Notes from my visit to the household-goods brand.

They want a robot vacuum and mop with a dock that empties it into a dust bag. It sells under their name; we make it and deliver it boxed. Their buyers live in flats with pets and want to handle dust only every few weeks. Volume is 60,000 a year. It is a mid-price product, so every piece must earn its cost, but returns would cost them more than a sturdier piece.

**Robot**
- Turns round between chair legs 380 mm apart, and passes under furniture with 110 mm of clearance.
- Cleans hard floors and short rugs, and crosses square door sills of 20 mm.
- Maps the home and finds its way in the dark.
- Runs 90 minutes on the normal setting, with a fan good for at least 2,500 Pa.
- Holds at least 0.25 litre of dust and 0.25 litre of water.
- The owner can change the battery with an ordinary screwdriver.

**Dock**
- Stands against a wall within 400 mm wide, 240 mm deep and 400 mm high, lid shut.
- Runs from a 230 V socket on a two-pin cord, with 950 W for emptying. Double insulated, to IEC 60335.
- Takes the brand's stock 3-litre bag: 116 × 180 × 150 mm when full, with a card collar of 62 × 90 × 2 mm and a 27 mm hole.
- Charges and empties the robot even when it parks 8 mm off to either side.

Robot and dock together weigh at most 8.5 kg, so that one person can carry the box home.

We are a plastics moulder with a hand assembly line. Our mould tools can have side slides, but no collapsing cores. The line has no time to adjust or match pieces.

---

**What the brief loads**

I budget 3.3 kg for the robot and 4.2 kg for the dock. The robot then weighs 32 N: about 13 N on each drive wheel and 6 N on a front caster. The dock's heaviest load is its own suction. At 30 kPa, a bag chamber 141 × 280 mm pulls its lid down with 1.2 kN.

**Turning between chair legs**

1. *Round body, wheels on its centre line.* A D-shaped body reaches corners better. But battery and caster need a front some 160 mm ahead of the axle. To turn within 380 mm, such a body can be only 205 mm wide, less than the two wheels with the roller between them. A round body of 345 mm turns in its own outline.

2. *Laser turret.* A camera would lie flush but fails in the dark. A bought class 1 scanner adds 19 mm to a 79 mm body, giving 98 mm.

3. *Battery ahead, bin behind.* The pack offsets the bin. A full tank takes some 2 N off the caster, so the balance has to be worked out with the mop off. The bin's rear wall meets the dock directly, so the robot backs in. Docking nose first would lead the dust through the moving bumper.

**Keeping grip on rugs and sills**

4. *Sprung wheel arms.* The belly is 8 mm above the floor, so fixed wheels would lose contact on a sill. Each wheel swings on a 74 mm arm and drops 30 mm. Its spring, stretched 27.4 mm at 0.87 N/mm, pulls 23.8 N on a 27 mm lever: 23.8 × 27/74 = 8.7 N at the wheel. That is less than the 13 N it carries, so on hard floor, without the mop, the arm rests on its stop and the ride height is fixed.

5. *Wheel drive.* I allow 15 % of the weight, 4.9 N, for all drag on hard floor. Each wheel needs 2.45 N × 35 mm = 0.086 N m. A 370-size motor through 54:1 gives 0.095 N m rated and 0.33 N m peak, at 90 rpm or 0.33 m/s. The axle runs in two sintered bushes; the outer one carries 21 N on 5 × 4 mm, about 1 MPa.

6. *A coarser last gear stage.* The tyre slips at about 0.35 N m, just above the motor's peak; the final gear's teeth then carry 36 N. At module 0.6 and 3.5 mm width, as in the faster stages, the roots would see about 60 MPa, near acetal's yield. Module 0.75 and 5.8 mm bring that to about 30 MPa at the same 13.5 mm centre distance.

**Picking up dirt**

7. *Floating roller.* The roller is 38.4 mm across and hangs in a frame that rises 5 mm and drops 1 mm, so it follows rugs by its own weight. With 2 N of drag it needs 0.038 N m; a 385-size motor through 7.6:1 gives 0.05 N m at 1,300 rpm. The guard unclips, and the roller swings off a short hexagon for hair to be cut away.

8. *Two side brushes.* They feed the roller from beyond the body's edge. For 0.2 N of drag at 79 mm each needs 0.016 N m; a small motor through 41:1 gives 0.02 N m. A square carries the torque, so the brush's screw doesn't.

9. *Bin and tank in one box.* The tank measures about 127 × 52 × 45 mm, or 0.3 litre; the dust side holds as much. A pump wets a flat cloth behind the wheels. Spinning pads would need two more drives where the bin lies.

**Emptying through a mouth that may miss**

10. *Fan under the bag.* Side by side, the bag (180), its inlet elbow (about 50) and the fan casing (128) take some 370 mm with their walls. That fits, but makes a wider dock and needs a duct across to the fan. Fan behind chamber takes 269 mm of the 240 allowed. Stacked, the air drops straight from the bag into the fan, and the dock is 338 mm wide and 360 mm high.

11. *Soft funnel, sprung contacts.* The dock's silicone lip opens to 54 mm over a 33 mm tunnel, so it covers about 10 mm of error to each side. The charging plates are 20 mm long for the same reason. Suction opens a sprung flap in the bin.

12. *The lid rests on the chamber's long walls.* Thirteen ribs, 22 mm apart, end in a frame there, so the deck round the chamber doesn't take the 1.2 kN. Each carries 0.66 N/mm over 141 mm: 1.6 N m on a section modulus of 74 mm³, about 22 MPa in ABS. Magnets hold the lid shut with 12 N against 3 N from its lip seal. A lid hinged at one end would need about 680 mm above the floor when open, and some 8 N beyond its stop would tip the dock; so this one lifts off whole. Two pegs centre it, and stand off the middle, so that it goes on only one way round.

**Power and wiring**

13. *Supply.* Four 18650 cells give 14.4 V × 2.6 Ah = 37 Wh. The dock's fan and 24 V supply draw about 4.3 A from the mains, behind a 6.3 A fuse. The dock's two shells, round the mains parts, are flame-retardant (V0) ABS.

14. *One main board over the battery.* Its 24 keyed sockets lie round the edge. Sockets that take the same plug share a pin-out, so a swapped lead damages nothing. Leads have slack at the arms, roller frame and bumper; laser and key leads have loops, so that they plug in with the top shell held up. The water hoses are 4 mm outside.

**Making it, at 60,000 a year**

- *Shells, chassis, bin and covers:* injection moulded in PC-ABS, PC or ABS. Walls are mostly 2 to 2.5 mm in the robot and 2.8 mm in the dock, with 0.6° of draft.
- *Slides only where they pay:* the top shell has three, for its vents, its upright seams and the openings at its back. The chassis has none; its pivots lie in half-round saddles, open at the top.
- *Gears:* moulded in acetal and nylon. Motor pinions are hobbed brass, pressed on knurled shafts.
- *Seals and soft ducts:* pressed in silicone or rubber. Flat gaskets, foam and felt are die cut.
- *Leaf springs and charging plates:* stamped. Wheel axles and dock contacts are cold headed.
- *Roller core and dock riser:* sawn from extruded tube; the riser's grooves are turned.
- *Bought:* motors, fans, scanner, battery, pump, sensors, filter, bag, power supply and fasteners.

**Putting it together**

1. Build the gearboxes and press on the wheels.
2. Weld the water manifold and fan duct to the chassis; fit sensors, pump, caster and roller frame.
3. Fit side drives, wheel arms and their housings, which shut in the pivots; then hook on the springs through slots.
4. Fit bay cover, fan, leaf springs, main board and bumper.
5. Plug in the top shell, drive six screws from below and tape on the lid.
6. Add battery, bin and mop.
7. Screw the plinth under the dock's lower shell, fill the shell from above, close it with the upper shell and drive four screws from below.

For service, bin and mop come out by hand and the battery sits behind two screws.

**Check against the brief**

- Turning between legs 380 mm apart: met, 346 mm over the bumper's raised band. The side brushes' soft rubber arms reach some 22 mm further, their bristles about 50 mm.
- 110 mm clearance: met, 98 mm.
- 20 mm sills: **missed**. The bumper's edge is 17 mm up, so that it feels low obstacles, and the ramp under it ends at 15.7 mm. That takes square sills of only about 15 mm. Before release both must rise by 5 mm, to 22 and 20.7 mm; the bumper then no longer feels obstacles under 22 mm, and the longer ramp's room ahead of the caster has to be worked out. The model doesn't have this change yet. The climb itself is to be tested.
- Hard floors and short rugs: to be tested.
- Mapping in the dark: met by the scanner's principle; navigation to be tested.
- 90 minutes: to be tested; the average draw must stay under 25 W. Motors and scanner are rated at 52 W in all, so the normal setting's draw has to be worked out first; if it is too high, the pack needs cells above 2.6 Ah.
- 2,500 Pa: met by the fan's 3,000 Pa rating.
- Dust and water: met, 0.3 litre each.
- Battery change: met, two cross-head screws.
- Dock space: met, 338 × 203 × 360 mm with the cord's grommet, and some 20 mm more in depth for the cord's bend.
- 230 V and 950 W: met by the fan's rating.
- Double insulation, IEC 60335: fan and supply are class II, on a two-pin cord; creepage is to be worked out and the dock to be tested.
- Stock bag: **missed** at the collar. The chamber's flutes leave the bag 117 mm at the narrowest place, but the elbow's spigot is 27.7 mm at its tip and the collar's hole 27 mm. The spigot, and the partition's hole round it, must shrink by about 1 mm; the model doesn't have this change yet.
- Handling dust only every few weeks: the bag takes ten full bins; to be tested.
- Parking 8 mm off: met on geometry; the seal is to be tested.
- 8.5 kg: met on the estimate of 7.5 kg.
- Mid-price cost, few returns: not costed; prices and the drives' life are needed before release.
- No collapsing cores, no adjusting: drawn for side slides, with lips and pegs to locate pieces; tool layouts and tolerance sums are still to be done.
- Boxed, under their name: box and mark aren't in the model yet.

Three weak spots stay open. No sensor tells whether the mop is on, so the owner must take it off for rugs; one has to be added. The side brushes need a screwdriver; the brand has yet to say whether that will do. The wheel gearboxes have only a lip against dust; their axles need a seal.

design.py (build123d, millimetres) builds the pieces and their assembly, and ends with product, the parts list, where each made piece names the folder of its shop programs. Its other words: bodies: what moves as one, the first standing still; joins: how the copies of a body hold; joints: a tree, each at 0 in the pose drawn; stops: copies that meet at the end of a range; couples: gears, screws, belts and cables; followers: pushed along until they touch; springs: their two ends; cables: drawn only; order: each copy with the way it comes from, and how far; show: about six seconds of the product at work; bends: pressed aside as the other moves; limbs: a latch, tab or flap that bends as part of its piece; yearly: how many are made in a year; spec: the ratings, loads, sizes and flows of such a product; drives: what moves each axis. Part 1 of 5:

FILE: design.py
"""Laser robot vacuum and mop, 345 mm, standing at its bagged self-emptying dock. X is the robot's forward direction, Y its left."""

from functools import cache
from math import acos, atan2, copysign, cos, degrees, hypot, pi, radians, sin, tan

from build123d import *


# ---- Moulding and screws
DRAFT = 0.6
SLOPE = tan(radians(DRAFT))
WALL = 2.5
BOSS, PILOT, CLEAR = 6, 2.3, 3.2  # for 2.9 thread-forming screws
SMALL_BOSS, SMALL_PILOT, SMALL_CLEAR = 4.4, 1.75, 2.5  # for 2.2 thread-forming screws
TIGHT, PIN_TIGHT = 0.05, 0.03  # interference in plastic of a bush or a grooved pin, and of a 2 mm pin that is shut in at both ends
LAND = 2.9  # of a moulded seat, without draft
PLAY = 0.25  # of a moulded running fit
COVE, THIN_COVE, DOCK_COVE = 1.2, 1, 1.4  # inside corners, half the wall: of 2.5, of 2 and of the dock's 2.8
GATE_RELIEF = (8, 0.7)  # across and deep, in the face that a sprue's vestige lies against
EDGE_LEAN = 4  # degrees, where a mould's halves shut on each other along an upright edge

# ---- Robot: outside
RADIUS, HEIGHT = 172.5, 98
BELLY_Z, SKIRT_Z, SHOULDER_Z, RIM_Z = 8, 17, 75, 79  # to clear the brushes within the height
FLOOR_Z = BELLY_Z + WALL
LEAN = 0.02  # the side walls lean in by this much a millimetre
CHASSIS_R, CHASSIS_Z = 166, SKIRT_Z - 0.3
LID_R, DECK_Z, GROOVE_Z = 157, 76, 73.2
CEILING_Z = DECK_Z - WALL
LID_TOP = RIM_Z
SHELL_X, BUMPER_X, BUMP = -15.7, -10.8, 3.5  # the seam's two edges, and the bumper's travel
STRIP_ANGLE, STRIP_TOP, BAND_TOP = 72, 20, 28
TONGUE_Y, TONGUE_REACH, TONGUE_TOP = (164.1, 167.1), 10.7, GROOVE_Z - 5  # behind each seam: its inner face at the top and its outer at the foot
FRONT_WINDOW, FRONT_WINDOW_Z = (54, 30, 6), 51
SIDE_WINDOW, SIDE_WINDOW_X, SIDE_WINDOW_Z = (22, 39), 30, 46
VENT_START, VENT_STEP, VENT_COLUMNS, VENT_ROWS, VENT_Z, VENT_RISE, VENT = 104, 3, 13, 11, 29, 3.7, (4.4, 1.7)
TURRET_X, CAP_R, CAP_BAND_Z, CAP_RING_Z, CAP_FOOT_R, TRIM_R = 16, 36, 90, LID_TOP + 0.3, 40, 42.5
KEY_X, KEY_PAD, KEY_PITCH = 107, (40, 20), 20

# ---- Gears: (module, teeth, profile shift)
PINION, WHEEL_GEAR = (0.6, 12, 0.3), (0.6, 33, -0.3)
SIDE_PINION, SIDE_GEAR = (0.5, 10, 0.4), (0.5, 64, -0.4)
OUTPUT_PINION, FINAL_GEAR = (0.75, 10, 0.35), (0.75, 26, -0.35)  # the wheel's last stage, at the same centre distance as the others
STAGE = PINION[0] * (PINION[1] + WHEEL_GEAR[1]) / 2
SIDE_STAGE = SIDE_PINION[0] * (SIDE_PINION[1] + SIDE_GEAR[1]) / 2
RATIO, SIDE_RATIO, OUTPUT_RATIO = WHEEL_GEAR[1] / PINION[1], SIDE_GEAR[1] / SIDE_PINION[1], FINAL_GEAR[1] / OUTPUT_PINION[1]
FACE, LEVEL, FIRST_LEVEL, PINION_FACE, BACKLASH = 3.5, 4, 0.7, 4.2, 0.06
OUTPUT_FACE, OUTPUT_LEVEL, ROOT_FILLET = 5.8, 6.4, 0.25  # 30 MPa in the final gear's roots when the tyre slips, at 0.35 N m
PIN, CASE_WALL, CASE_R, CASE_COVE = 2, 2, 13.5, 0.8  # the cove ends beside the heads of the motor's screws
PIN_SLOT = 0.3  # so much longer than wide are the seats of a cover's far pins
# The faces of stock motors: sizes 310 and 370 share one, size 385 has its own. A knurl on the shaft's end grips the pinion.
FACE_370 = dict(shaft=2, boss=6.3, proud=1.5, screw=2, pitch=0.4, holes=[(0, -8.5), (0, 8.5)])
FACE_385 = dict(shaft=2.3, boss=10, proud=2.2, screw=2.5, pitch=0.45, holes=[(0, -8), (0, 8)])
SHAFT_END, SHAFT_KNURL = 6.8, 0.06

# ---- Drive wheels
TYRE_R, RIM_R, TYRE_WIDTH, LUGS, BEAD, STRETCH = 35, 30, 18, 20, 0.5, 0.4
ARM_Y, ARM_DEPTH, WHEEL_OFFSET = 98, 19, 22  # the gearcase's rim, its inside depth, and the wheel's inner face from that rim
ARM_PINS = [STAGE, 2 * STAGE, 3 * STAGE]
ARM_LEVELS = [FIRST_LEVEL] + [FIRST_LEVEL + OUTPUT_LEVEL + k * LEVEL for k in range(3)]
ARM_MOTOR, PIVOT_X, PIVOT, DROP = 4 * STAGE, 74, 4, 24
ARM_EARS = [(22, 15.2), (22, -15.2), (66.5, 8.5), (66.5, -8.5)]
AXLE, AXLE_STUB, AXLE_ENDS, AXLE_GROOVE, BUSH = 5, 4.5, (-3.3, 36), 16.15, (8, 4)
LEVER, HORN, ANCHOR_X, HOOK = 27, 3.4, -30, 2.3  # the spring begins a hook's length from the middle of horn and post
SPRING_Y = ARM_Y - CASE_WALL + HORN / 2
# 0.87 N/mm: 8.7 N at the retracted wheel, which carries 13, and 5.3 N at the dropped one
WHEEL_SPRING = dict(wire=1, outer=6.8, active_coils=60, free_length=72, fitted_length=PIVOT_X - ANCHOR_X - 2 * HOOK)
WELL_IN, WELL_OUT, WELL_BACK, SADDLE_Y = 91, 142, -41, 118.7
HOOD_WALL, HOOD_FRONT, HOOD_TOP = 2, PIVOT_X + 7.5, 73
HOOD_SCREWS = [(20, WELL_OUT + 4.5), (74, 86.3), (-22, 86.3)]
# A finger ahead of the pivot rises as the wheel drops: it meets the switch's button at 25 of the wheel's 30 mm, and trips it at 28
FINGER, DROP_SWITCH, DROP_SWITCH_Z, BUTTON = (16, 7), (5.8, 12.8, 6.5), 43.1, (2, 1.4)  # the button stands out so far, and goes in so far
DROP_SWITCH_AT = (PIVOT_X + 11.5, ARM_Y + FINGER[1] / 2)

# ---- Roller
ROLLER_X, ROLLER_Z, ROLLER_R, TROUGH_R = 10, 19.2, 19.2, 22.5
TROUGH_Y, TROUGH_Z = (-88, 75.5), 6
CORE_Y, CORE_HEX, CORE_BORE = (-81, 72.5), 14, 9
SLEEVE, SLEEVE_GAP, SLEEVE_R, SLEEVE_TWIST = 47, 4, 10, 54
SLEEVE_Y = [CORE_Y[0] + 3.5 + k * (SLEEVE + SLEEVE_GAP) for k in range(3)]
BAR_Y = [y - SLEEVE_GAP / 2 for y in SLEEVE_Y[1:]]
BAR, BAR_Z = (1.5, 39), TROUGH_Z - 0.8
GUARD_NOSE, OPENING_X = (43, BELLY_Z + 0.6), (-18.5, 43.6)  # the guard's front edge lies above the belly, in the chassis's opening
BLADE_X, BLADE_ROOT_Z, BLADE_REACH, BLADE_STUD, BLADE_STUDS = ROLLER_X - 18, 2.6, 2.9, 2.2, [sum(CORE_Y) / 2 + 18 * k for k in range(-4, 5)]
BOX_DEPTH, BOX_RISE = 9, 25  # inside depth of the two-stage gearcases; the roller motor lies 25 degrees up
IDLER_X = 19.5
ROLLER_PIN, ROLLER_MOTOR = IDLER_X + STAGE, IDLER_X + 2 * STAGE
ROLLER_EARS = [(22, 16), (22, -16)]
TRUNNION, TRUNNION_X, TRUNNION_Z, ROLLER_ARM_Y, FLOAT, FLOAT_STOP_Z = 4, 60, 18, 47, (-1, 6), 47.1
CAP_SCREW = (70, 52)
LATCH_Y, LATCH_Z = 58, 16
OUTLET, OUTLET_Z, INLET, INLET_Z = (36, 16), 29, (35, 11), 32.5
SEAT_R, SEAT_Y, SEAT_Z = 90, 24.5, (14.6, 51.5)  # the seat round the bin's inlet is curved about the trunnions

# ---- Side brushes and caster
BRUSH_AT, BRUSH_ARMS, BRUSH_SLEEVE, BRUSH_R = (99, 103), 5, 52, 80
BRUSH_ROOT, BRUSH_KNEE, BRUSH_DROOP, TUFT = (10, 6), 44, (2, 15), (2.6, 1.2)  # an arm's root (radius, z), and its slopes before and beyond its knee
BRUSH_TURNS = (2, 82)
SIDE_Z, SIDE_EARS, SQUARE = 16.5, [(36, 17.5), (36, -17.5)], 6
SIDE_COVER_SCREWS = [(-20.7, 0), (2 * SIDE_STAGE + CASE_R + 1.7, 0)]
CASTER_X, CASTER_R, CASTER_TREAD, TRAIL, CASTER_ROOF, STEM, STEM_TOP = 137, 11, 10.4, 6, 27, 8, 37
SKID = [(-14, 7), (-9, 3.2), (-2, 3.2), (16.5, 9.6)]  # the fork's lower edge: its nose lies above the belly, and leads a sill down to the roller

# ---- Bin and tank
BIN_X, BIN_Y, BIN_R, BIN_Z, BIN_WALL = -30, 75, 169.3, (FLOOR_Z + 0.1, 58), 2
BIN_TOP = BIN_Z[1] + WALL
BRIDGE_Z = BIN_TOP + 0.5
RECESS_X, RECESS_Y, HATCH_X = -148, 19, -112
BIN_CORNER, BIN_EDGE = 3.6, 2  # radii of its upright corners at the rim, and of its lower edge, which leaves the air gasket its seat
BIN_GATE = (-90, 0)
PORT, PORT_Z, FLAP_X, FLAP_Z, FLAP_PIN, FLAP_OPEN = (27, 15), 31, RECESS_X - 4.3, 42, 2.2, 90
GRIP_Y, GRIP_Z, BIN_MAGNET, BIN_MAGNET_AT = 11.5, (52.5, 67), (6, 2), (-45, -40)  # a finger goes in over the fascia's sill, presses the latch down and pulls
FILTER_Y = (32, 34, 38, 50)  # mesh, foam and pleated filter lie between these
AIR_X, AIR_Z = (-95, -55), (16, 30)
SPOUT_Y, SPOUT_Z, FILLER = -66, 18, (-80, -48)
SOCKET = (10, 13, 10)  # the water socket's body

# ---- On the chassis
TOWERS, TOWER_Z = [(126, 76), (-24, 150), (-122, 92)], 62
RIB, FLOOR_RIBS = 1.5, [(126, 18.5, 105.8), (-24, WELL_OUT - 1, 162.2), (-122, 76, 110)]  # each across the floor: x, from y, to y
FAN_AT, FAN_R, FAN_Z, FAN_EARS = (-75, 110), 29, 36, [(-108.5, 104), (-49, 132)]
FAN_DUCT_TOP = FAN_Z - 3.4
PACK, PACK_X, PACK_TABS, PACK_SOCKET_Y, PACK_PLUG_Y = (37, 70, 37), 90, (80, 47), -32.5, -19
PACK_ROOF = FLOOR_Z + PACK[2] + 0.5
PACK_KEY = 13  # how far from the pack's middle its key and the bay's guide ribs lie
BOARD_X, BOARD_Y, BOARD_Z, BOARD_HOLES = (62, 142), 60, 56, [(75, 31), (105, 31)]
KEY_BOARD, KEY_BOARD_Z, KEY_SCREWS = (66, 28), 66.4, [(KEY_X - 27, 8), (KEY_X + 27, -8)]
CLIFF, CLIFF_AT = (9, 18, 6), [(144, 33), (72, 131)]
FLAG_SWITCH, FLAG_AT, PEG, PEG_AT = (6, 11, 6), (146, 53), 5, (140, 68)
CLIFF_EAR, FLAG_EAR = (7.9, 5), (6.2, 3.5)  # how far beside a sensor its screw lies, and how high its ear
RAMP_X, RAMP_TOP = 156, 15.7
BAY_POSTS, BAY_END = [(-108, 80.3)], -24.5
LEAF_ANGLE, LEAF_R, LEAF_Z = 23, 143, 26
PUMP_SLEEVE = (26, 20.4, 10)
PUMP_AT, VALVE_AT, SPEAKER_AT = (-60, -100), (-58, -132), (57, -20)
MANIFOLD_X, NOZZLES, BARB_Y = -23.4, (-48, -16, 16, 48), -40
MOP_R, MOP_X, MOP_Z, MOP_LATCH = 152, -20, 4, (-38, 84.5)
TAPE, TAPES, CLOTH = (20, 70, 1), [(-37, 42), (-58, 96), (-120, 38)], 5
LASER_Z, LASER_POSTS, LASER_POST_Z, LASER_MOTOR_Y, BELT_Z, LASER_PULLEYS = 61, 33, 69, -48, 66.5, (30, 5)
CONTACT_Y, CONTACT_Z, PLATE = 30, 68, (20, 9, 0.5)
REAR_EYE, REAR_EYES, REAR_EYE_X, BIN_SENSOR = (5, 7, 4), [(55, 67), (-55, 67)], -158.3, (10, 8, 3)  # a rear receiver's lens, and its body across and deep

# ---- Dock
DOCK_BACK, DOCK_FRONT, DOCK_WIDTH, FRONT_R, BACK_R = -343, -152, 338, 45, 25
HOLLOW_X, HOLLOW_R = -174.5, 950  # the lower front is hollowed round the robot
DOCK_WALL, PLINTH_Z, TUB_Z, BROW_Z, SEAM_Z, DOCK_TOP, DOCK_HEIGHT, SEAM_GAP = 2.8, 1.5, 4.5, 149, 179, 350, 360, 0.8
TUB_FLOOR = TUB_Z + DOCK_WALL
DOCK_X = (DOCK_BACK + DOCK_FRONT) / 2
TOP_INSET = (DOCK_TOP - SEAM_Z) * SLOPE
DOCK_WINDOW_Y, DOCK_WINDOW_Z, LIGHT_Z, NOTCH = 125, 57, 165, (46, 5)
WINDOW_GUSSETS, WINDOW_LEDGE_Z, WINDOW_RIB = (52.5, 108), 97, (1.4, 12)
GRILLE_X, GRILLE_Z, GRILLE_PITCH, GRILLE_COUNT, GRILLE_HOLE = -216, 54, (10, 10.5), (11, 7), 3.4
# Inside the dock
CHAMBER_X, CHAMBER_Y, CHAMBER_Z = (-319, -178), 140, 172
FLUTE_R = (3.2, 4)  # at a flute's root and at its crest, at the chamber's mouth
FLUTE, FLUTE_Y, CHAMBER_RIBS, CHAMBER_RIB, LID_RIBS, LID_RIB = (10, 14), (-92, -22, 92), (-115, -42, -10, 80, 110), 14, range(-132, 133, 22), 12
LID_SEAL, LID_SEAL_FOOT, LID_SEAL_LIP = (147, 277), (2, 4), (0.7, 2.5, 0.6)  # its middle line; its foot; its lip's thickness, flare and preload
BAG_SENSOR_AT, PRESSURE_AT, BAFFLE, BAFFLE_TOP, PAD = (-212, -26), (-272, -90), 3.8, 128, (76, 106, 10)
MAGNET, MAGNETS = (6, 3), [(DOCK_X, -149.8), (DOCK_X, 149.8)]
O_RING, O_RING_GROOVE, O_RING_BORE = (29, 2), (29.2, 2.7), 32.3  # squeezed 20 % in a groove that it fills to three quarters
DOCK_TOWERS, FEET = [(-200, 122), (-304, 122)], [(-200, 150), (-318, 150)]
PLINTH_SCREWS, PLINTH_SLOT = [(-300, 18), (-255, 140), (-188, 48)], 1.8  # the first pair locates the plinth; the others lie in slots so much longer than wide
LID_PEG, LID_PEGS, LID_PEG_SLOT, LID_OPEN = (6, 4), [(DOCK_X - 30, -149.8), (DOCK_X - 30, 149.8)], 1, 100  # the pegs' width and reach; off the middle, they let the lid on only one way round
MOTOR_AT, CASING_R, CASING_Z, MOTOR_Z, MOTOR_R = (-272, 35), 64, 52, (60, 166.8), 55
CASING_SCREWS = [(MOTOR_AT[0] + 48 * cos(radians(a)), MOTOR_AT[1] + 48 * sin(radians(a))) for a in (60, 180, 270)]
DUCT_X, DUCT_Y, DUCT_TOP, FUNNEL, FUNNEL_Z, FUNNEL_GAP = (-238, -198), (-105, 30), 50, (46, 27), 32.5, 4.5  # the funnel's spout, and how far it ends from the robot
RISER_AT, RISER, RISER_TOP, ELBOW_Z, PARTITION_Y = (-218, -85), (32, 26), 268, 290, -58
O_RING_Z, RISER_COLLAR = (CHAMBER_Z + 4.5, RISER_TOP - 5), 6
PLUNGER, PLUNGER_TIP, STROKE, HOLDER_X, HOLDER_SCREWS, BEACON = 6, -168.9, 2, -198, [(-45, 88), (45, 88)], (67, 88)
CONTACT_SPRING = dict(wire=0.5, outer=8, active_coils=6, free_length=20, fitted_length=14)
DOCK_BOARD_AT, DOCK_BOARD, DOCK_BOARD_Z, DOCK_BOARD_HOLES = (-300, -70), (56, 70), 15, [(-23, -30), (23, 30), (-23, 30), (23, -30)]
SUPPLY_AT, RELAY_AT, CORD_AT = (-215, 75), (-283, 85), (72, 26)
TERMINAL_AT = (-321, CORD_AT[0])

CUT, KEEP = Mode.SUBTRACT, Mode.INTERSECT


# ---------------------------------------------------------------- Sketches and features

def both(*points):
    """Each point, and its mirror image on the right side."""
    return [(x, side * y) for x, y in points for side in (1, -1)]


def rect(x0, x1, y0, y1, r=0):
    with BuildSketch() as sketch:
        with Locations(((x0 + x1) / 2, (y0 + y1) / 2)):
            Rectangle(abs(x1 - x0), abs(y1 - y0))
        if r:
            fillet(sketch.vertices(), r)
    return sketch.sketch


def pads(width, height, *points, r=0):
    with BuildSketch() as sketch:
        with Locations(*(points or [(0, 0)])):
            RectangleRounded(width, height, r) if r else Rectangle(width, height)
    return sketch.sketch


def discs(diameter, *points):
    with BuildSketch() as sketch:
        with Locations(*(points or [(0, 0)])):
            Circle(diameter / 2)
    return sketch.sketch


def oval(width, height, *points):
    with BuildSketch() as sketch:
        with Locations(*(points or [(0, 0)])):
            SlotOverall(max(width, height), min(width, height), rotation=90 * (height > width))
    return sketch.sketch


def hexagon(across_flats):
    with BuildSketch() as sketch:
        RegularPolygon(across_flats / 2, 6, major_radius=False)
    return sketch.sketch


def outline(*corners, r=0):
    with BuildSketch() as sketch:
        Polygon(*corners, align=None)
        if r:
            fillet(sketch.vertices(), r)
    return sketch.sketch


def solids(sketch, start, end, along="Z", draft=DRAFT):
    """The sketch, full size at start, narrowing by the draft toward end. Along X it is drawn as (y, z), along Y as (x, z)."""
    plane, way = {"Z": (Plane.XY, 1), "X": (Plane.YZ, 1), "Y": (Plane.XZ, -1)}[along]
    bodies = []
    for face in sketch.faces():
        body = Solid.extrude(face, (0, 0, abs(end - start)))
        if draft:
            body = body.draft(body.faces().sort_by(Axis.Z)[1:-1], Plane.XY, draft)
        bodies.append(plane.offset(way * start) * (body if way * (end - start) > 0 else body.mirror(Plane.XY)))
    return bodies


def rise(sketch, start, end, mode=Mode.ADD, along="Z", draft=DRAFT):
    """A drafted extrusion: a wall or boss from its root to its tip, or a pocket from its mouth to its floor."""
    add(solids(sketch, start, end, along, draft), mode=mode)


def rounded(sketch, start, end, r, mode=Mode.ADD):
    """An upright drafted extrusion with the edges of its tip or floor rounded."""
    add([body.fillet(r, body.edges().filter_by_position(Axis.Z, end - 0.01, end + 0.01)) for body in solids(sketch, start, end)], mode=mode)


def round_roots(builder, at, r, axis=Axis.Z):
    """Rounds the corners in which the last feature meets the floor or roof at that place."""
    fillet(builder.edges(Select.LAST).filter_by_position(axis, at - 0.01, at + 0.01), r)


def footed(sketch, root, tip, r=COVE, top=0):
    """A wall that stands on a floor or hangs from a roof, with a cove round its root; top rounds the edge of its tip."""
    with BuildPart() as wall:
        straight(pads(4 * RADIUS, 4 * RADIUS), root, root - copysign(1, tip - root))
        rounded(sketch, root, tip, top) if top else rise(sketch, root, tip)
        round_roots(wall, root, r)
        split(bisect_by=Plane.XY.offset(root), keep=Keep.TOP if tip > root else Keep.BOTTOM)
    add(wall.part)


def round_corners(sketch, outer, inner=0):
    """The sketch with the corners that stand out, and those that point inward, rounded."""
    with BuildSketch() as result:
        add(sketch)
        for amount in filter(None, (-outer, outer + inner, -inner)):
            offset(amount=amount, kind=Kind.ARC)
    return result.sketch


def straight(sketch, start, end, mode=Mode.ADD, along="Z"):
    rise(sketch, start, end, mode, along, 0)


def bore(diameter, start, end, *points, along="Z"):
    straight(discs(diameter, *points), start, end, CUT, along)


def seat(diameter, mouth, floor, *points, slot=0):
    """A hole for a pin, bush or screw: a drafted lead-in, and a straight land at its deep end. A slot is so much longer along X."""
    lead_in, hole = abs(floor - mouth) - LAND, lambda d: oval(d + slot, d, *points) if slot else discs(d, *points)
    straight(hole(diameter), mouth, floor, CUT)
    if lead_in > 0:
        rise(hole(diameter + 0.02 + 2 * lead_in * SLOPE), mouth, mouth + copysign(lead_in, floor - mouth), CUT)


def bosses(points, root, tip, small=False, floor=None):
    """Screw bosses, cored from the tip down to the wall that they stand on."""
    size, pilot = (SMALL_BOSS, SMALL_PILOT) if small else (BOSS, PILOT)
    rise(discs(size + SLOPE * abs(tip - root), *points), root, tip)
    bore(pilot, tip, root if floor is None else floor, *points)


def spun(*corners, at=(0, 0), mode=Mode.ADD):
    """A section of (radius, z), revolved about an upright axis."""
    section = Plane.XZ * outline(*corners).face()
    add(Pos(*at) * Solid.revolve(section, 360, Axis.Z), mode=mode)


def gear_outline(module, teeth, shift):
    """Involute spur teeth of 20 degrees. A pinion has a tooth on its X axis, a wheel a gap."""
    pitch_r, pressure = module * teeth / 2, radians(20)
    base_r, root_r, tip_r = pitch_r * cos(pressure), pitch_r - module * (1.25 - shift), pitch_r + module * (1 + shift)
    involute = lambda angle: tan(angle) - angle
    thickness = module * (pi / 2 + 2 * shift * tan(pressure)) - BACKLASH
    half = lambda r: thickness / (2 * pitch_r) + involute(pressure) - involute(acos(min(base_r / r, 1)))
    radii = (root_r, (root_r + tip_r) / 2, tip_r)
    middles = [2 * pi * (k + 0.5 * (shift < 0)) / teeth for k in range(teeth + 1)]
    flank = lambda middle, side: [(r * cos(middle + side * half(r)), r * sin(middle + side * half(r))) for r in radii]
    edges = []
    for this, following in zip(middles, middles[1:]):
        up, down = flank(this, -1), flank(this, 1)
        edges += [Edge.make_three_point_arc(*up), Edge.make_line(up[2], down[2]), Edge.make_three_point_arc(*down[::-1]), Edge.make_line(down[0], flank(following, -1)[0])]
    return Face(Wire(edges))


def rounded_teeth(gear):
    face = gear_outline(*gear)
    return face.fillet_2d(ROOT_FILLET, face.vertices().group_by(lambda corner: round(hypot(corner.X, corner.Y), 2))[0])


def skin_r(z):
    return RADIUS - LEAN * (z - SKIRT_Z)


def inside_skin(inset):
    """All that lies so far inside the robot's side wall."""
    return Rot(0, 0, 90) * Solid.make_cone(skin_r(0) - inset, skin_r(HEIGHT) - inset, HEIGHT)


def skin(inset, mode):
    add(inside_skin(inset), mode=mode)


def sector(half_angle):
    reach = 2 * RADIUS
    return outline((0, 0), (reach * cos(radians(half_angle)), -reach * sin(radians(half_angle))), (reach, -reach), (reach, reach), (reach * cos(radians(half_angle)), reach * sin(radians(half_angle))))


# ---------------------------------------------------------------- Where the modules lie

SIDES = (1, -1)
ARMS = [Plane((0, side * ARM_Y, TYRE_R), x_dir=(1, 0, 0), z_dir=(0, side, 0)).location for side in SIDES]
SIDE_DRIVES = [Plane((BRUSH_AT[0], side * BRUSH_AT[1], SIDE_Z), x_dir=(0, -side, 0), z_dir=(0, 0, 1)).location for side in SIDES]
ROLLER_BOX = Plane((ROLLER_X, TROUGH_Y[1] + BOX_DEPTH + CASE_WALL, ROLLER_Z), x_dir=(cos(radians(BOX_RISE)), 0, sin(radians(BOX_RISE))), z_dir=(0, -1, 0)).location
LEAVES = [Rot(0, 0, side * LEAF_ANGLE) * Pos(LEAF_R, 0, LEAF_Z) for side in SIDES]
PLATE_ANGLE = degrees(CONTACT_Y / skin_r(CONTACT_Z))
PLATES = [Rot(0, 0, 180 - side * PLATE_ANGLE) * Plane.YZ.offset(skin_r(CONTACT_Z) - PLATE[2]).location * Pos(0, CONTACT_Z) * Rot(0, 0, 90 + side * 90) for side in SIDES]
TURRET = Pos(TURRET_X, 0, 0)
FLIP = Rot(180, 0, 0)


def spot(place, *point):
    """Where a point of a module lies in the product."""
    return tuple(round(v, 3) for v in (place * Pos(*point)).position)


SIDE_SCREWS = [spot(place, *ear)[:2] for place in SIDE_DRIVES for ear in SIDE_EARS]
CLIFFS = [Pos(x, y, FLOOR_Z) * Rot(0, 0, turn) for point, turn in zip(CLIFF_AT, (0, 180)) for x, y in both(point)]
CLIFF_SCREWS = [spot(place, -CLIFF_EAR[0], 0)[:2] for place in CLIFFS]
FLAG_SCREWS = both((FLAG_AT[0] - FLAG_EAR[0], FLAG_AT[1]))
LEAF_SCREWS = [spot(place, 0, 0)[:2] for place in LEAVES]
TROUGH_SCREWS = [spot(ROLLER_BOX, *ear)[::2] for ear in ROLLER_EARS]
LASER_CORNERS = both((LASER_POSTS, LASER_POSTS), (-LASER_POSTS, LASER_POSTS))
LASER_SCREWS = [(TURRET_X + x, y) for x, y in LASER_CORNERS]
DOCK_BOARD_SCREWS = [(DOCK_BOARD_AT[0] + x, DOCK_BOARD_AT[1] + y) for x, y in DOCK_BOARD_HOLES]
SUPPLY_SCREWS = [(SUPPLY_AT[0], SUPPLY_AT[1] + side * 36) for side in SIDES]
MAINS_SCREWS = [(x, y + side * 20) for x, y in (RELAY_AT, TERMINAL_AT) for side in SIDES]


# ---------------------------------------------------------------- Robot: chassis and covers

def socket(size, points, height):
    """Pockets on the chassis floor that locate a sensor."""
    rise(pads(size[0] + 3.2, size[1] + 3.2, *points), FLOOR_Z, FLOOR_Z + height)
    rise(pads(size[0] + 0.35, size[1] + 0.35, *points), FLOOR_Z + height, FLOOR_Z, CUT)


def posts(points, tip):
    """Tall screw bosses on the chassis floor, cored out from below."""
    bosses(points, FLOOR_Z, tip)
    rise(discs(3.8, *points), BELLY_Z, tip - 8, CUT)


def skirt_backing():
    r, low = RADIUS - WALL - 0.35, CHASSIS_Z - WALL
    with BuildPart() as backing:
        spun((CHASSIS_R - 1.5, low), (r - 0.1, low), (r, CHASSIS_Z), (r - 0.2, VENT_Z - 2), (r - 2.2, VENT_Z - 2), (r - 2.4, CHASSIS_Z), (CHASSIS_R - 1.5, CHASSIS_Z))
        fillet(backing.edges().filter_by(GeomType.CIRCLE).filter_by_position(Axis.Z, CHASSIS_Z - 0.01, CHASSIS_Z + 0.01).sort_by(SortBy.RADIUS)[1], COVE)
        rise(pads(RADIUS, RADIUS, *both((-26 - RADIUS / 2, BIN_Y + 3 + RADIUS / 2))), BELLY_Z, VENT_Z, KEEP)
    return backing.part


def bay_mouth():
    return solids(rect(-2 * RADIUS, -140, -BIN_Y - 0.7, BIN_Y + 0.7), CHASSIS_Z + 1, FLOOR_Z, draft=EDGE_LEAN)[0]


def gate_groove():
    """The vestige of the bin's sprue slides along it."""
    (wide, deep), (x, y) = GATE_RELIEF, BIN_GATE
    return solids(rect(-2 * RADIUS, x + wide / 2, y - wide / 2, y + wide / 2, 2), FLOOR_Z, FLOOR_Z - deep, draft=45)[0]


def make_chassis():
    bay_y, bay_x = BIN_Y - 0.2, BIN_X - 0.2
    with BuildPart() as chassis:
        spun((0, BELLY_Z), (CHASSIS_R - 1.8, BELLY_Z), (CHASSIS_R - 0.3, BELLY_Z + 1.5), (CHASSIS_R, CHASSIS_Z), (CHASSIS_R - 2.3, CHASSIS_Z), (CHASSIS_R - 2.5, FLOOR_Z), (0, FLOOR_Z))
        round_roots(chassis, FLOOR_Z, COVE)
        # The floor rises at the front as a ramp for thresholds, and a wall backs the top shell's skirt
        ramp = solids(outline((RAMP_X - 4, BELLY_Z), (CHASSIS_R, BELLY_Z), (CHASSIS_R, CHASSIS_Z), (CHASSIS_R - 2.8, CHASSIS_Z)), -56, 56, "Y", 0)[0]
        add(ramp & solids(discs(2 * CHASSIS_R - 3.8), BELLY_Z, CHASSIS_Z, draft=0)[0])
        add(skirt_backing())
        # Bay for the bin, with ways for air and water
        add([bay_mouth(), gate_groove()], mode=CUT)
        bay_wall = rect(-RADIUS, bay_x + WALL, -bay_y - WALL, bay_y + WALL, COVE + WALL) - rect(-RADIUS, bay_x, -bay_y, bay_y, COVE)
        footed(bay_wall & rect(-143, 0, -RADIUS, RADIUS), FLOOR_Z, BIN_Z[1], THIN_COVE)
        rise(rect(bay_x - 2, bay_x + 5, -26, 26), BIN_TOP, 14, CUT)
        rise(rect(bay_x - 2, bay_x + 5, SPOUT_Y - 5.4, SPOUT_Y + 5.4), BIN_TOP, SPOUT_Z - 5, CUT)
        rise(rect(AIR_X[0] - 5.8, AIR_X[1] + 5.8, bay_y - 2, bay_y + 5), BIN_TOP, FLOOR_Z, CUT)
        # A pocket holds the water socket against the push and the pull of the tank's spout
        back, half = bay_x + SOCKET[0], SOCKET[1] / 2 - 0.2
        rise(rect(bay_x + 2, back + 1.6, SPOUT_Y - half - 1.6, SPOUT_Y + half + 1.6) - rect(bay_x, back - 0.1, SPOUT_Y - half, SPOUT_Y + half), FLOOR_Z, SPOUT_Z + SOCKET[2] / 2)
        straight(rect(bay_x + 2, back + 0.5, SPOUT_Y - 0.8, SPOUT_Y + 0.8), FLOOR_Z, SPOUT_Z - SOCKET[2] / 2)
        # Wheel wells, with pivot saddles and spring anchors
        for side in SIDES:
            flip = lambda *corners: outline(*[(x, side * y) for x, y in corners])
            footed(flip((PIVOT_X + 4, WELL_IN), (PIVOT_X + 4, WELL_IN + WALL), (WELL_BACK + WALL, WELL_IN + WALL), (WELL_BACK + WALL, WELL_OUT - WALL), (38, WELL_OUT - WALL), (38, WELL_OUT), (WELL_BACK, WELL_OUT), (WELL_BACK, WELL_IN)), FLOOR_Z, TYRE_R)
            rise(rect(PIVOT_X - 4.5, PIVOT_X + 5, side * (SADDLE_Y - 0.2), side * (SADDLE_Y + 3)), FLOOR_Z, TYRE_R)
            rise(rect(WELL_BACK + 3.2, ANCHOR_X + 11, side * (SPRING_Y - 1.6), side * (SPRING_Y + 1.6)), FLOOR_Z, TYRE_R + LEVER - 0.6)
            straight(rect(ANCHOR_X + 1.9, ANCHOR_X + 12, side * (SPRING_Y - 2), side * (SPRING_Y + 2)), TYRE_R + LEVER - 3.6, TYRE_R + LEVER, CUT)
            rise(rect(WELL_BACK + 1, WELL_BACK + 5, side * (SPRING_Y - 1.2), side * (SPRING_Y + 1.2)), FLOOR_Z, TYRE_R - 1)
            straight(flip((-18, WELL_IN + 3), (52, WELL_IN + 3), (52, WELL_OUT - 3), (-38, WELL_OUT - 3), (-38, 115), (-18, 115)), BELLY_Z, FLOOR_Z + COVE, CUT)
            bore(PIVOT + PLAY, side * (WELL_IN - 1), side * (SADDLE_Y + 4), (PIVOT_X, TYRE_R), along="Y")
        # Each spring's hook lies on a shoulder, round a post that ends closer under the deck than its wire is thick
        rise(pads(3.8, 2.1, *both((ANCHOR_X, SPRING_Y)), r=0.8), TYRE_R + LEVER - 0.6, CEILING_Z - 0.6)
        rise(pads(2, 5, *both(*[(x, y + copysign(3, WELL_OUT - y)) for x, y in HOOD_SCREWS])), FLOOR_Z, TYRE_R - 3)
        posts(both(*HOOD_SCREWS), TYRE_R)
        # Opening and saddles for the roller frame
        straight(rect(*OPENING_X, -WELL_IN + 0.4, WELL_IN - 0.4, 2), BELLY_Z, FLOOR_Z + COVE, CUT)
        rise(pads(13, 3.4, *both((TRUNNION_X + 2, CAP_SCREW[1]))), FLOOR_Z, TRUNNION_Z)
        bosses(both(CAP_SCREW), FLOOR_Z, TRUNNION_Z, small=True)
        for side in SIDES:
            bore(TRUNNION + PLAY, side * (CAP_SCREW[1] - 3), side * (CAP_SCREW[1] + 3), (TRUNNION_X, TRUNNION_Z), along="Y")
        # Battery bay, whose roof carries the main board
        bay = (PACK[0] + 1.4, PACK[1] + 4)
        footed(pads(bay[0] + 4.6, bay[1] + 4.6, (PACK_X, 0), r=4), FLOOR_Z, PACK_ROOF + WALL, top=WALL)
        rise(pads(13, 15, *both((PACK_TABS[0], PACK_TABS[1] - 2)), r=2), FLOOR_Z, FLOOR_Z + 5)
        bosses(both(PACK_TABS), FLOOR_Z + 5, FLOOR_Z + 11, floor=FLOOR_Z)
        rounded(pads(*bay, (PACK_X, 0), r=1.7), BELLY_Z, PACK_ROOF, COVE, CUT)
        rise(pads(9, 15, *both((PACK_TABS[0], PACK_TABS[1] - 3.4)), r=1), BELLY_Z, FLOOR_Z + WALL, CUT)
        # Three ribs guide the pack onto its blades; turned end for end, its key meets one of them
        rise(pads(2.2, 3, *[(PACK_X + x, side * (PACK[1] / 2 + 1.7)) for x, side in ((-PACK_KEY, -1), (-PACK_KEY, 1), (PACK_KEY, 1))]), PACK_ROOF, FLOOR_Z + 3.5)
        straight(pads(20.3, 7.3, (PACK_X, PACK_SOCKET_Y)), PACK_ROOF, PACK_ROOF + 1.2, CUT)
        straight(pads(16.3, 4.3, (PACK_X, PACK_SOCKET_Y)), PACK_ROOF, PACK_ROOF + WALL, CUT)
        bosses(both(*BOARD_HOLES), PACK_ROOF + WALL, BOARD_Z, small=True, floor=PACK_ROOF + 0.9)
        # Caster well, whose three ribs stop the bumper
        footed(discs(44.6, (CASTER_X, 0)), FLOOR_Z, CASTER_ROOF + WALL, top=COVE + WALL)
        for y in (-7, 0, 7):
            rise(rect(CASTER_X + 18, ((CHASSIS_R - 1) ** 2 - y ** 2) ** 0.5 - BUMP, y - 1.1, y + 1.1), FLOOR_Z, STRIP_TOP + 1)
        footed(discs(STEM + 5, (CASTER_X, 0)), CASTER_ROOF + WALL, STEM_TOP)
        rounded(discs(40, (CASTER_X, 0)), BELLY_Z, CASTER_ROOF, COVE, CUT)
        rise(discs(STEM + PLAY + 0.2, (CASTER_X, 0)), CASTER_ROOF, STEM_TOP, CUT)
        # Seats of the side drives
        footed(discs(30, *both(BRUSH_AT)), FLOOR_Z, SIDE_Z - CASE_WALL)
        rise(discs(25.5, *both(BRUSH_AT)), BELLY_Z, SIDE_Z - CASE_WALL, CUT)
        bosses(SIDE_SCREWS, FLOOR_Z, SIDE_Z - CASE_WALL, floor=BELLY_Z)
        # Bumper pegs, leaf spring posts and sensor pockets
        rise(discs(PEG + 4, *both(PEG_AT)), FLOOR_Z, CHASSIS_Z)
        rise(discs(PEG, *both(PEG_AT)), CHASSIS_Z, STRIP_TOP + 1)
        rise(discs(PEG - 0.4, *both(PEG_AT)), BELLY_Z, CHASSIS_Z - WALL, CUT)
        posts(LEAF_SCREWS, LEAF_Z)
        socket(CLIFF, both(*CLIFF_AT), 5)
        straight(pads(CLIFF[0] - 3, CLIFF[1] - 3, *both(*CLIFF_AT), r=1), BELLY_Z, FLOOR_Z, CUT)
        socket(FLAG_SWITCH, both(FLAG_AT), 2)
        bosses(CLIFF_SCREWS, FLOOR_Z, FLOOR_Z + CLIFF_EAR[1], small=True, floor=BELLY_Z)
        bosses(FLAG_SCREWS, FLOOR_Z, FLOOR_Z + FLAG_EAR[1], small=True, floor=BELLY_Z)
        # Rings for pump, valve and speaker, nozzles, the mop's latches and the fan's posts
        for at, size, height in ((PUMP_AT, PUMP_SLEEVE[0] - 0.4, 10), (VALVE_AT, 9.2, 6), (SPEAKER_AT, 20.2, 4)):
            rise(discs(size + 3.4, at), FLOOR_Z, FLOOR_Z + height)
            seat(size, FLOOR_Z + height, FLOOR_Z, at)
        # Pegs that locate the manifold and the fan duct for welding
        rise(discs(2.8, *both((MANIFOLD_X, 32)), *[(FAN_AT[0] + x, FAN_AT[1] + y) for x, y in ((-22.4, 0), (22.4, 0), (0, 22.4))]), FLOOR_Z, FLOOR_Z + 1)
        bore(2, BELLY_Z, FLOOR_Z, *[(SPEAKER_AT[0] + x, SPEAKER_AT[1] + y) for x in (-4.5, 0, 4.5) for y in (-4.5, 0, 4.5)])
        bore(1.2, BELLY_Z, FLOOR_Z, *[(MANIFOLD_X, y) for y in NOZZLES])
        rise(pads(14, 2, *both((MOP_LATCH[0], MOP_LATCH[1] + 1.8))), FLOOR_Z, LATCH_Z + 2)
        straight(pads(12.5, 3.6, *both((MOP_LATCH[0], MOP_LATCH[1] - 1))), BELLY_Z, FLOOR_Z, CUT)
        posts(FAN_EARS, FAN_Z)
        # Ribs that stiffen the floor and brace the towers
        ribs = [(x, side * y0, side * y1) for x, y0, y1 in FLOOR_RIBS for side in SIDES] + [(x, -BIN_Y - 1, 2 - (CHASSIS_R ** 2 - x ** 2) ** 0.5) for x in (-100, -82)]
        for x, y0, y1 in ribs:
            rise(rect(x - RIB / 2, x + RIB / 2, y0, y1), FLOOR_Z, FLOOR_Z + 4.5)
        # Towers for the top shell's screws
        rise(discs(11.6, *both(*TOWERS)), FLOOR_Z, TOWER_Z + 1.5)
        rise(discs(8, *both(*TOWERS)), BELLY_Z, TOWER_Z - WALL, CUT)
        rise(discs(BOSS + 0.4, *both(*TOWERS)), TOWER_Z + 1.5, TOWER_Z, CUT)
        bore(CLEAR, TOWER_Z - WALL, TOWER_Z, *both(*TOWERS))
        # Posts for the bay's cover
        rise(discs(9.4, *both(*BAY_POSTS)), FLOOR_Z, BRIDGE_Z)
        rise(discs(6, *both(*BAY_POSTS)), BELLY_Z, BRIDGE_Z - 8, CUT)
        bore(PILOT, BRIDGE_Z, BRIDGE_Z - 8, *both(*BAY_POSTS))
        straight(outline((RAMP_X, BELLY_Z), (2 * CHASSIS_R - RAMP_X, BELLY_Z), (2 * CHASSIS_R - RAMP_X, 2 * RAMP_TOP - BELLY_Z)), -60, 60, CUT, "Y")
        # A step in the lower edge beside each wheel
        rise(pads(17, 12, *both((-4, CHASSIS_R)), r=2), BELLY_Z, BELLY_Z + 1.2, CUT)
    return chassis.part


def rim_section(inner_r):
    """Side wall, rim and sloping groove, which top shell and bumper share."""
    with BuildSketch(Plane.XZ) as section:
        with BuildLine():
            Polyline((skin_r(SHOULDER_Z), SHOULDER_Z), (RADIUS, SKIRT_Z), (RADIUS - WALL, SKIRT_Z), (skin_r(SHOULDER_Z) - WALL, SHOULDER_Z), (167.4, RIM_Z - 2.2), (166.5, RIM_Z - 2.2), (162.6, GROOVE_Z - 2),
                     (inner_r, GROOVE_Z - 2), (inner_r, GROOVE_Z), (161.5, GROOVE_Z), (165.5, RIM_Z), (167.5, RIM_Z))
            RadiusArc((167.5, RIM_Z), (skin_r(SHOULDER_Z), SHOULDER_Z), 4.1)
        make_face()
        fillet(section.vertices().filter_by_position(Axis.Y, GROOVE_Z - 0.01, GROOVE_Z + 0.01).sort_by(Axis.X)[-1], COVE)
    return section.sketch


def rim_core():
    """All that lies inside the middle of that section."""
    with BuildPart() as core:
        spun((0, 0), (RADIUS, 0), (RADIUS - 2, SHOULDER_Z - 0.5), (167.5, RIM_Z - 1.1), (166, RIM_Z - 1.1), (162, GROOVE_Z - 1), (0, GROOVE_Z - 1))
    return core.part


def vent_slots(side):
    """Staggered slots in the rear side wall; they run along Y, as their slide does."""
    slots = []
    for row in range(VENT_ROWS):
        z = VENT_Z + row * VENT_RISE
        for column in range(VENT_COLUMNS - row % 2):
            angle = radians(VENT_START + (column + row % 2 / 2) * VENT_STEP)
            x, y = skin_r(z) * cos(angle), skin_r(z) * sin(angle)
            slots += solids(oval(VENT[0] * sin(angle), VENT[1], (x, z)), side * (y + 3), side * (y - 6), "Y", 0)
    return slots


def plate_pockets():
    """Seats of the charging plates, and the holes for their tabs and for the rear receivers."""
    seats = [place * solids(pads(PLATE[0] + 0.4, PLATE[1] + 0.4, r=2.2), 0, 2, draft=0)[0] for place in PLATES]
    return seats + solids(pads(4.6, 5, *[(side * (CONTACT_Y + PLATE[0] / 2), CONTACT_Z) for side in SIDES]), -RADIUS, -RADIUS + 10, "X", 0) + solids(discs(REAR_EYE[0] + 0.15, *REAR_EYES), -RADIUS, REAR_EYE_X, "X", 0)


def ahead_of_seam():
    return solids(rect(SHELL_X, 2 * RADIUS, -2 * RADIUS, 2 * RADIUS), RIM_Z + 1, SKIRT_Z - 1)[0]


def make_top_shell(vents=True):
    with BuildPart() as shell:
        revolve(rim_section(LID_R - 2), Axis.Z)
        add(ahead_of_seam(), mode=CUT)
        rise(discs(2 * LID_R), CEILING_Z - 0.4, DECK_Z)
        straight(discs(2 * LID_R + 2) & rect(SHELL_X + 0.2, RADIUS, -RADIUS, RADIUS) + discs(2 * LID_R - 4.2), CEILING_Z - 1, CEILING_Z, CUT)
        # Mouth of the bay, and ribs that back the bay's cover
        rise(rect(-RADIUS - 5, -140, -BIN_Y - 1.2, BIN_Y + 1.2), SKIRT_Z, BRIDGE_Z, CUT)
        rise(pads(110, 1.6, *both((-92, 58))), CEILING_Z, BRIDGE_Z + WALL + 0.1)
        add(plate_pockets(), mode=CUT)
        # Room for a finger at the bin's latch, and a wall behind it
        rise(rect(-RADIUS - 5, -165, -GRIP_Y, GRIP_Y), BRIDGE_Z - 1, GRIP_Z[1], CUT)
        rise(pads(1.6, 4 * GRIP_Y, (RECESS_X - 0.3, 0)), CEILING_Z, BRIDGE_Z + 0.5)
        bosses(both(*TOWERS), CEILING_Z, TOWER_Z)
        rise(discs(CLEAR, *both(*TOWERS)), TOWER_Z, TOWER_Z + 0.5, CUT, draft=45)
        # Posts that stop the roller frame's float
        rise(pads(9, 2.4, *both((ROLLER_X - 1, 68))), CEILING_Z, FLOAT_STOP_Z)
        # Turret opening, and bosses for the laser's screws
        bosses(LASER_SCREWS, CEILING_Z, LASER_POST_Z + 2, small=True, floor=DECK_Z)
        bore(2 * CAP_FOOT_R + 0.5, CEILING_Z, DECK_Z, (TURRET_X, 0))
        # Collar for the key pad, and bosses for its board
        rise(oval(KEY_PAD[0] + 4.4, KEY_PAD[1] + 4.4, (KEY_X, 0)), CEILING_Z, KEY_BOARD_Z + 3.1)
        rise(oval(KEY_PAD[0] + 0.8, KEY_PAD[1] + 0.8, (KEY_X, 0)), KEY_BOARD_Z + 3.1, DECK_Z, CUT)
        bosses(KEY_SCREWS, CEILING_Z, KEY_BOARD_Z + 1.6, small=True)
        if vents:
            add(vent_slots(1) + vent_slots(-1), mode=CUT)
    return shell.part


def make_lid():
    with BuildPart() as lid:
        spun((0, DECK_Z), (LID_R, DECK_Z), (LID_R, LID_TOP - 0.8), (LID_R - 0.8, LID_TOP), (0, LID_TOP))
        bore(2 * TRIM_R + 0.7, DECK_Z, LID_TOP, (TURRET_X, 0))
        bore(2 * (TRIM_R + GATE_RELIEF[1]) + 0.2, DECK_Z, DECK_Z + 1.3, (TURRET_X, 0))  # clears the trim ring's gate
        straight(oval(KEY_PAD[0] + 0.8, KEY_PAD[1] + 0.8, (KEY_X, 0)), DECK_Z, LID_TOP, CUT)
        # A bevel rims the key pad
        rise(oval(KEY_PAD[0] + 2.8, KEY_PAD[1] + 2.8, (KEY_X, 0)), LID_TOP, LID_TOP - 1.1, CUT, draft=45)
    return lid.part


def make_trim_ring():
    with BuildPart() as ring:
        spun((CAP_FOOT_R + 0.3, DECK_Z), (TRIM_R, DECK_Z), (TRIM_R, LID_TOP), (TRIM_R - 1, LID_TOP), (CAP_FOOT_R + 0.3, DECK_Z + 1.8))
    return ring.part


def cap_core():
    """It leans from the windows' upper edge to the inside of their sills."""
    return Solid.make_cone(CAP_R + (CAP_BAND_Z - LASER_POST_Z) * tan(radians(EDGE_LEAN)), CAP_R, CAP_BAND_Z - LASER_POST_Z, Plane.XY.offset(LASER_POST_Z))


def make_turret_cap():
    ring_z, post = CAP_RING_Z, 4.6
    with BuildPart() as cap:
        spun((0, HEIGHT), (CAP_R - 0.2, HEIGHT), (CAP_R, CAP_BAND_Z), (CAP_R + 2.3, ring_z), (CAP_FOOT_R - 0.2, ring_z - 0.4), (CAP_FOOT_R, LASER_POST_Z), (CAP_FOOT_R - 2.1, LASER_POST_Z), (CAP_FOOT_R - 2.3, ring_z - 2.2),
             (CAP_R + 0.3, ring_z - 2.2), (CAP_R + 0.2, ring_z), (CAP_R - 2.1, CAP_BAND_Z), (CAP_R - 2.3, HEIGHT - 2.4), (0, HEIGHT - 2.4))
        fillet(cap.edges().group_by(Axis.Z)[-1], 2)
        for z, r in ((HEIGHT - 2.4, COVE), (ring_z - 2.2, THIN_COVE)):
            fillet(cap.edges().filter_by(GeomType.CIRCLE).filter_by_position(Axis.Z, z - 0.01, z + 0.01).sort_by(SortBy.RADIUS)[-1], r)
        # Four windows leave four posts
        corner = CAP_R + post / 2
        windows = pads(2 * CAP_R, 2 * CAP_R, *both((corner, corner), (-corner, corner)))
        rise(windows, CAP_BAND_Z, ring_z, CUT)
        add([sill & cap_core() for sill in solids(windows, ring_z, LASER_POST_Z, draft=0)], mode=CUT)
        # Ears, clamped between deck and laser unit
        for angle in (45, 135, 225, 315):
            straight(Rot(0, 0, angle) * rect(CAP_FOOT_R - 1.3, LASER_POSTS * 2 ** 0.5 + 3.6, -4, 4, 2), LASER_POST_Z, LASER_POST_Z + 2)
        bore(SMALL_CLEAR, LASER_POST_Z, LASER_POST_Z + 2, *LASER_CORNERS)
    return cap.part


KEYS = [(-KEY_PITCH / 2, 0), (KEY_PITCH / 2, 0)]


def make_key_pad():
    base, top = KEY_BOARD_Z + 1.6, LID_TOP + 0.3
    with BuildPart() as pad:
        rise(oval(KEY_PAD[0] + 0.2, KEY_PAD[1] + 0.2), base, top)
        fillet(pad.edges().group_by(Axis.Z)[-1], 0.8)
        straight(oval(KEY_PAD[0] + 4, KEY_PAD[1] + 4), base, base + 1.5)
        rise(oval(KEY_PAD[0] - 2.4, KEY_PAD[1] - 2.4), base, top - 1.8, CUT)
        # A stem over each switch
        rise(discs(3.6, *KEYS), top - 1.8, base + 2.7)
    return pad.part


def front_opening(grow=0):
    return pads(FRONT_WINDOW[0] + 2 * grow, FRONT_WINDOW[1] + 2 * grow, (0, FRONT_WINDOW_Z), r=FRONT_WINDOW[2] + grow)


def side_opening(grow=0):
    return oval(SIDE_WINDOW[0] + 2 * grow, SIDE_WINDOW[1] + 2 * grow, (SIDE_WINDOW_X, SIDE_WINDOW_Z))


def ahead_of_tongues():
    """Their rear edges lean, and run out into the bumper's ends under its rim."""
    foot = BUMPER_X - TONGUE_REACH
    knee = (foot + (TONGUE_TOP - SKIRT_Z) * tan(radians(EDGE_LEAN)), TONGUE_TOP)
    return solids(outline((foot, SKIRT_Z), (2 * RADIUS, SKIRT_Z), (2 * RADIUS, RIM_Z), (BUMPER_X + 1, RIM_Z), (BUMPER_X + 1, GROOVE_Z + 1), knee), -2 * RADIUS, 2 * RADIUS, "Y", 0)[0]


def strip_notch():
    return solids(sector(STRIP_ANGLE + 0.1), SKIRT_Z, STRIP_TOP, draft=EDGE_LEAN)[0]

def make_bumper():
    with BuildPart() as posts:
        rise(pads(40, 10, *both((BUMPER_X + 3.6 - 20, TONGUE_Y[0] + 5))), RIM_Z - 2.1, SKIRT_Z)
        skin(WALL / 2, KEEP)
    with BuildPart() as tongues:
        rise(pads(RADIUS, 2 * TONGUE_Y[1]), SKIRT_Z, RIM_Z)
        for limit in (posts.part, ahead_of_tongues()):
            add(limit, mode=KEEP)
    with BuildPart() as band:
        spun((RADIUS - 1, STRIP_TOP), (RADIUS + 0.7, STRIP_TOP), (RADIUS + 0.6, BAND_TOP - 0.6), (RADIUS - 1, BAND_TOP + 0.6))
        straight(sector(STRIP_ANGLE), 0, HEIGHT, KEEP)
    with BuildPart() as bumper:
        revolve(rim_section(LID_R - 2.5), Axis.Z)
        add(posts.part)
        rise(rect(-2 * RADIUS, BUMPER_X, -2 * RADIUS, 2 * RADIUS), RIM_Z + 1, SKIRT_Z - 1, CUT)
        add(strip_notch(), mode=CUT)
        add(band.part)
        # A tongue behind each seam, on a post in the wall's end
        add(tongues.part)
        upright = bumper.edges().filter_by(lambda edge: abs((edge @ 1 - edge @ 0).Z) > TONGUE_TOP - SKIRT_Z + 1 and TONGUE_Y[0] + 2 < abs((edge @ 0.5).Y) < RADIUS - WALL)
        fillet(upright, THIN_COVE)
        straight(front_opening(0.1), RADIUS + 2, RADIUS - 8, CUT, "X")
        straight(side_opening(0.1), -RADIUS - 2, -RADIUS + 12, CUT, "Y")
    return bumper.part


def make_bumper_strip():
    with BuildPart() as strip:
        spun((CHASSIS_R - 1, SKIRT_Z), (RADIUS - 0.2, SKIRT_Z), (RADIUS - 0.1, STRIP_TOP), (CHASSIS_R - 1, STRIP_TOP))
        # A tongue locates it in the bumper for welding
        straight(discs(2 * (RADIUS - WALL - 0.3)) - discs(2 * (RADIUS - WALL - 1.5)), STRIP_TOP, STRIP_TOP + 1.2)
        straight(sector(STRIP_ANGLE - 0.1), 0, HEIGHT, KEEP)
        # Tabs with the guide slots, and flags for the optical switches
        for side in SIDES:
            straight(outline((FLAG_AT[0], side * 48), (159, side * 48), (149.5, side * 73), (PEG_AT[0] - PEG, side * 73), (PEG_AT[0] - PEG, side * 63), (FLAG_AT[0], side * 57)), SKIRT_Z, STRIP_TOP)
        straight(oval(PEG + 0.1 + BUMP, PEG + PLAY, *both((PEG_AT[0] + BUMP / 2, PEG_AT[1]))), SKIRT_Z, STRIP_TOP, CUT)
        rise(pads(4, 1.4, *both((FLAG_AT[0] + 3.5, FLAG_AT[1]))), SKIRT_Z, SKIRT_Z - 4)
    return strip.part


FRONT_EYE, FRONT_EYE_X = (24, 10, 8), 166  # the infrared receiver
SIDE_EYE, SIDE_EYE_Y = (9, 22, 7), -161  # the wall sensor


def make_front_window():
    with BuildPart() as flange:
        straight(front_opening(2.5), RADIUS - 12, RADIUS, along="X")
        skin(WALL + 0.05, KEEP)
    with BuildPart() as window:
        straight(front_opening(), RADIUS - 12, RADIUS, along="X")
        skin(0, KEEP)
        add(flange.part)
        skin(WALL + 1.3, CUT)
        rise(pads(FRONT_EYE[0] + 3, FRONT_EYE[1] + 3, (0, FRONT_WINDOW_Z)), FRONT_EYE_X + 3, FRONT_EYE_X - 5, along="X")
        rise(pads(FRONT_EYE[0] + 0.3, FRONT_EYE[1] + 0.3, (0, FRONT_WINDOW_Z)), FRONT_EYE_X - 5, FRONT_EYE_X + 3, CUT, "X")
    return window.part


def make_side_bezel():
    with BuildPart() as flange:
        straight(side_opening(2.5), -RADIUS + 14, -RADIUS, along="Y")
        skin(WALL + 0.05, KEEP)
    with BuildPart() as bezel:
        straight(side_opening(), -RADIUS + 14, -RADIUS, along="Y")
        skin(-0.2, KEEP)
        add(flange.part)
        skin(WALL + 1.3, CUT)
        rise(side_opening(-1.6), -RADIUS, -RADIUS + 14, CUT, "Y")
    return bezel.part


def make_side_window():
    with BuildPart() as holder:
        rise(pads(SIDE_EYE[0] + 3, SIDE_EYE[1] + 3, (SIDE_WINDOW_X, SIDE_WINDOW_Z)), SIDE_EYE_Y - 6, SIDE_EYE_Y + 2, along="Y")
        rise(pads(SIDE_EYE[0] + 0.3, SIDE_EYE[1] + 0.3, (SIDE_WINDOW_X, SIDE_WINDOW_Z)), SIDE_EYE_Y + 2, SIDE_EYE_Y - 6, CUT, "Y")
    with BuildPart() as window:
        straight(side_opening(1), -RADIUS + 16, -RADIUS, along="Y")
        skin(WALL + 2.85, CUT)
        add(holder.part)
        fillet(window.edges(Select.NEW).filter_by(lambda edge: abs(hypot(*tuple(edge @ 0.5)[:2]) - skin_r((edge @ 0.5).Z) + WALL + 2.85) < 0.01), 0.7)
        skin(WALL + 1.35, KEEP)
    return window.part


# Bowed leaf: a foot under the screw, an upright, and two arms that bear on the bumper
LEAF_T, LEAF_BEND, LEAF_REACH, LEAF_ROOT, LEAF_ARM, LEAF_BOW, LEAF_BLADE, LEAF_FOOT = 0.3, 1.2, 9, 6, 30, 26, (4, 12), 4.5


def make_leaf_spring():
    face, bow = LEAF_REACH + LEAF_BEND, radians(LEAF_BOW)
    with BuildPart() as leaf:
        with BuildSketch(Plane.XZ):
            with BuildLine():
                FilletPolyline((-LEAF_FOOT, LEAF_T / 2), (face + LEAF_T / 2, LEAF_T / 2), (face + LEAF_T / 2, LEAF_BLADE[1]), radius=LEAF_BEND + LEAF_T / 2)
            trace(line_width=LEAF_T)
        extrude(amount=LEAF_FOOT, both=True)
        with BuildSketch(Plane.XY.offset(LEAF_BLADE[0])):
            tip = (face + LEAF_T / 2 + LEAF_ARM * sin(bow), LEAF_ROOT + LEAF_ARM * cos(bow))
            with BuildLine():
                FilletPolyline(tip, (face + LEAF_T / 2, LEAF_ROOT), (face + LEAF_T / 2, -LEAF_ROOT), (tip[0], -tip[1]), radius=LEAF_BEND + LEAF_T / 2)
            trace(line_width=LEAF_T)
        extrude(amount=LEAF_BLADE[1] - LEAF_BLADE[0])
        bore(CLEAR, 0, LEAF_T)
    return leaf.part


PLATE_TAB = (4, 7)


def make_charging_plate():
    """Nickel-plated plate; its tab goes through the wall to the lead."""
    t, end = PLATE[2], PLATE[0] / 2
    with BuildPart() as plate:
        straight(pads(*PLATE[:2], r=2), 0, t)
        with BuildSketch(Plane.XZ):
            with BuildLine():
                FilletPolyline((end - 1, t / 2), (end + 1.25, t / 2), (end + 1.25, -PLATE_TAB[1]), radius=1.5 * t)
            trace(line_width=t)
        extrude(amount=PLATE_TAB[0] / 2, both=True)
    return plate.part


def make_bay_cover():  # keeps the bin down, and fingers from the belt and the leads
    top, edge = BRIDGE_Z + WALL, BIN_Y + WALL
    with BuildPart() as cover:
        straight(rect(RECESS_X + 1, BAY_END, -edge, edge, 2) + discs(9, *both(*BAY_POSTS)), BRIDGE_Z, top)
        straight(pads(56, 1.8, *both((-68, edge - 1.1))) + pads(24, 1.8, *both((-129, edge - 1.1))), BRIDGE_Z, BIN_Z[1])
        rise(rect(BAY_END - 1.9, BAY_END - 0.1, -25, 25), BRIDGE_Z, BRIDGE_Z - 8)
        bore(CLEAR, BRIDGE_Z, top, *both(*BAY_POSTS))
        straight(pads(BIN_SENSOR[0] + 3, BIN_SENSOR[1] + 3, BIN_MAGNET_AT) - pads(BIN_SENSOR[0] + 0.3, BIN_SENSOR[1] + 0.3, BIN_MAGNET_AT), top, top + 1)
    return cover.part


def make_battery_cover():
    with BuildPart() as cover:
        straight(pads(PACK[0] + 0.8, PACK[1] + 3.4, r=0.7), BELLY_Z, FLOOR_Z)
        x = PACK_TABS[0] - PACK_X
        rise(pads(8.2, 2.2, *both((x, PACK[1] / 2 + 1.6))), BELLY_Z, FLOOR_Z + WALL)
        straight(pads(8.2, 14.6, *both((x, PACK_TABS[1] - 3.6))), FLOOR_Z + 0.5, FLOOR_Z + WALL)
        bore(CLEAR, FLOOR_Z, FLOOR_Z + WALL, *both((x, PACK_TABS[1])))
    return cover.part


# ---------------------------------------------------------------- Gears and gearcases
# A gearcase lies along its X axis, with the output at the origin, its rim on z = 0 and its cover under that.

def level(k):
    return FIRST_LEVEL + k * LEVEL


def pinion(gear, motor):
    """Pressed onto the knurl while an anvil backs the other end of the motor's shaft."""
    with BuildPart() as part:
        straight(gear_outline(*gear), 0, PINION_FACE)
        bore(motor["shaft"], 0, PINION_FACE)
    return part.part


def compound_gear(small, large):
    with BuildPart() as part:
        straight(gear_outline(*small), 0, LEVEL)
        straight(gear_outline(*large), LEVEL, LEVEL + FACE)
        bore(PIN + 0.2, 0, LEVEL + FACE)
    return part.part


def make_motor_pinion():
    return pinion(PINION, FACE_370)


def make_roller_pinion():
    return pinion(PINION, FACE_385)


def make_side_pinion():
    return pinion(SIDE_PINION, FACE_370)


def make_compound_gear():
    return compound_gear(PINION, WHEEL_GEAR)


def make_side_compound_gear():
    return compound_gear(SIDE_PINION, SIDE_GEAR)
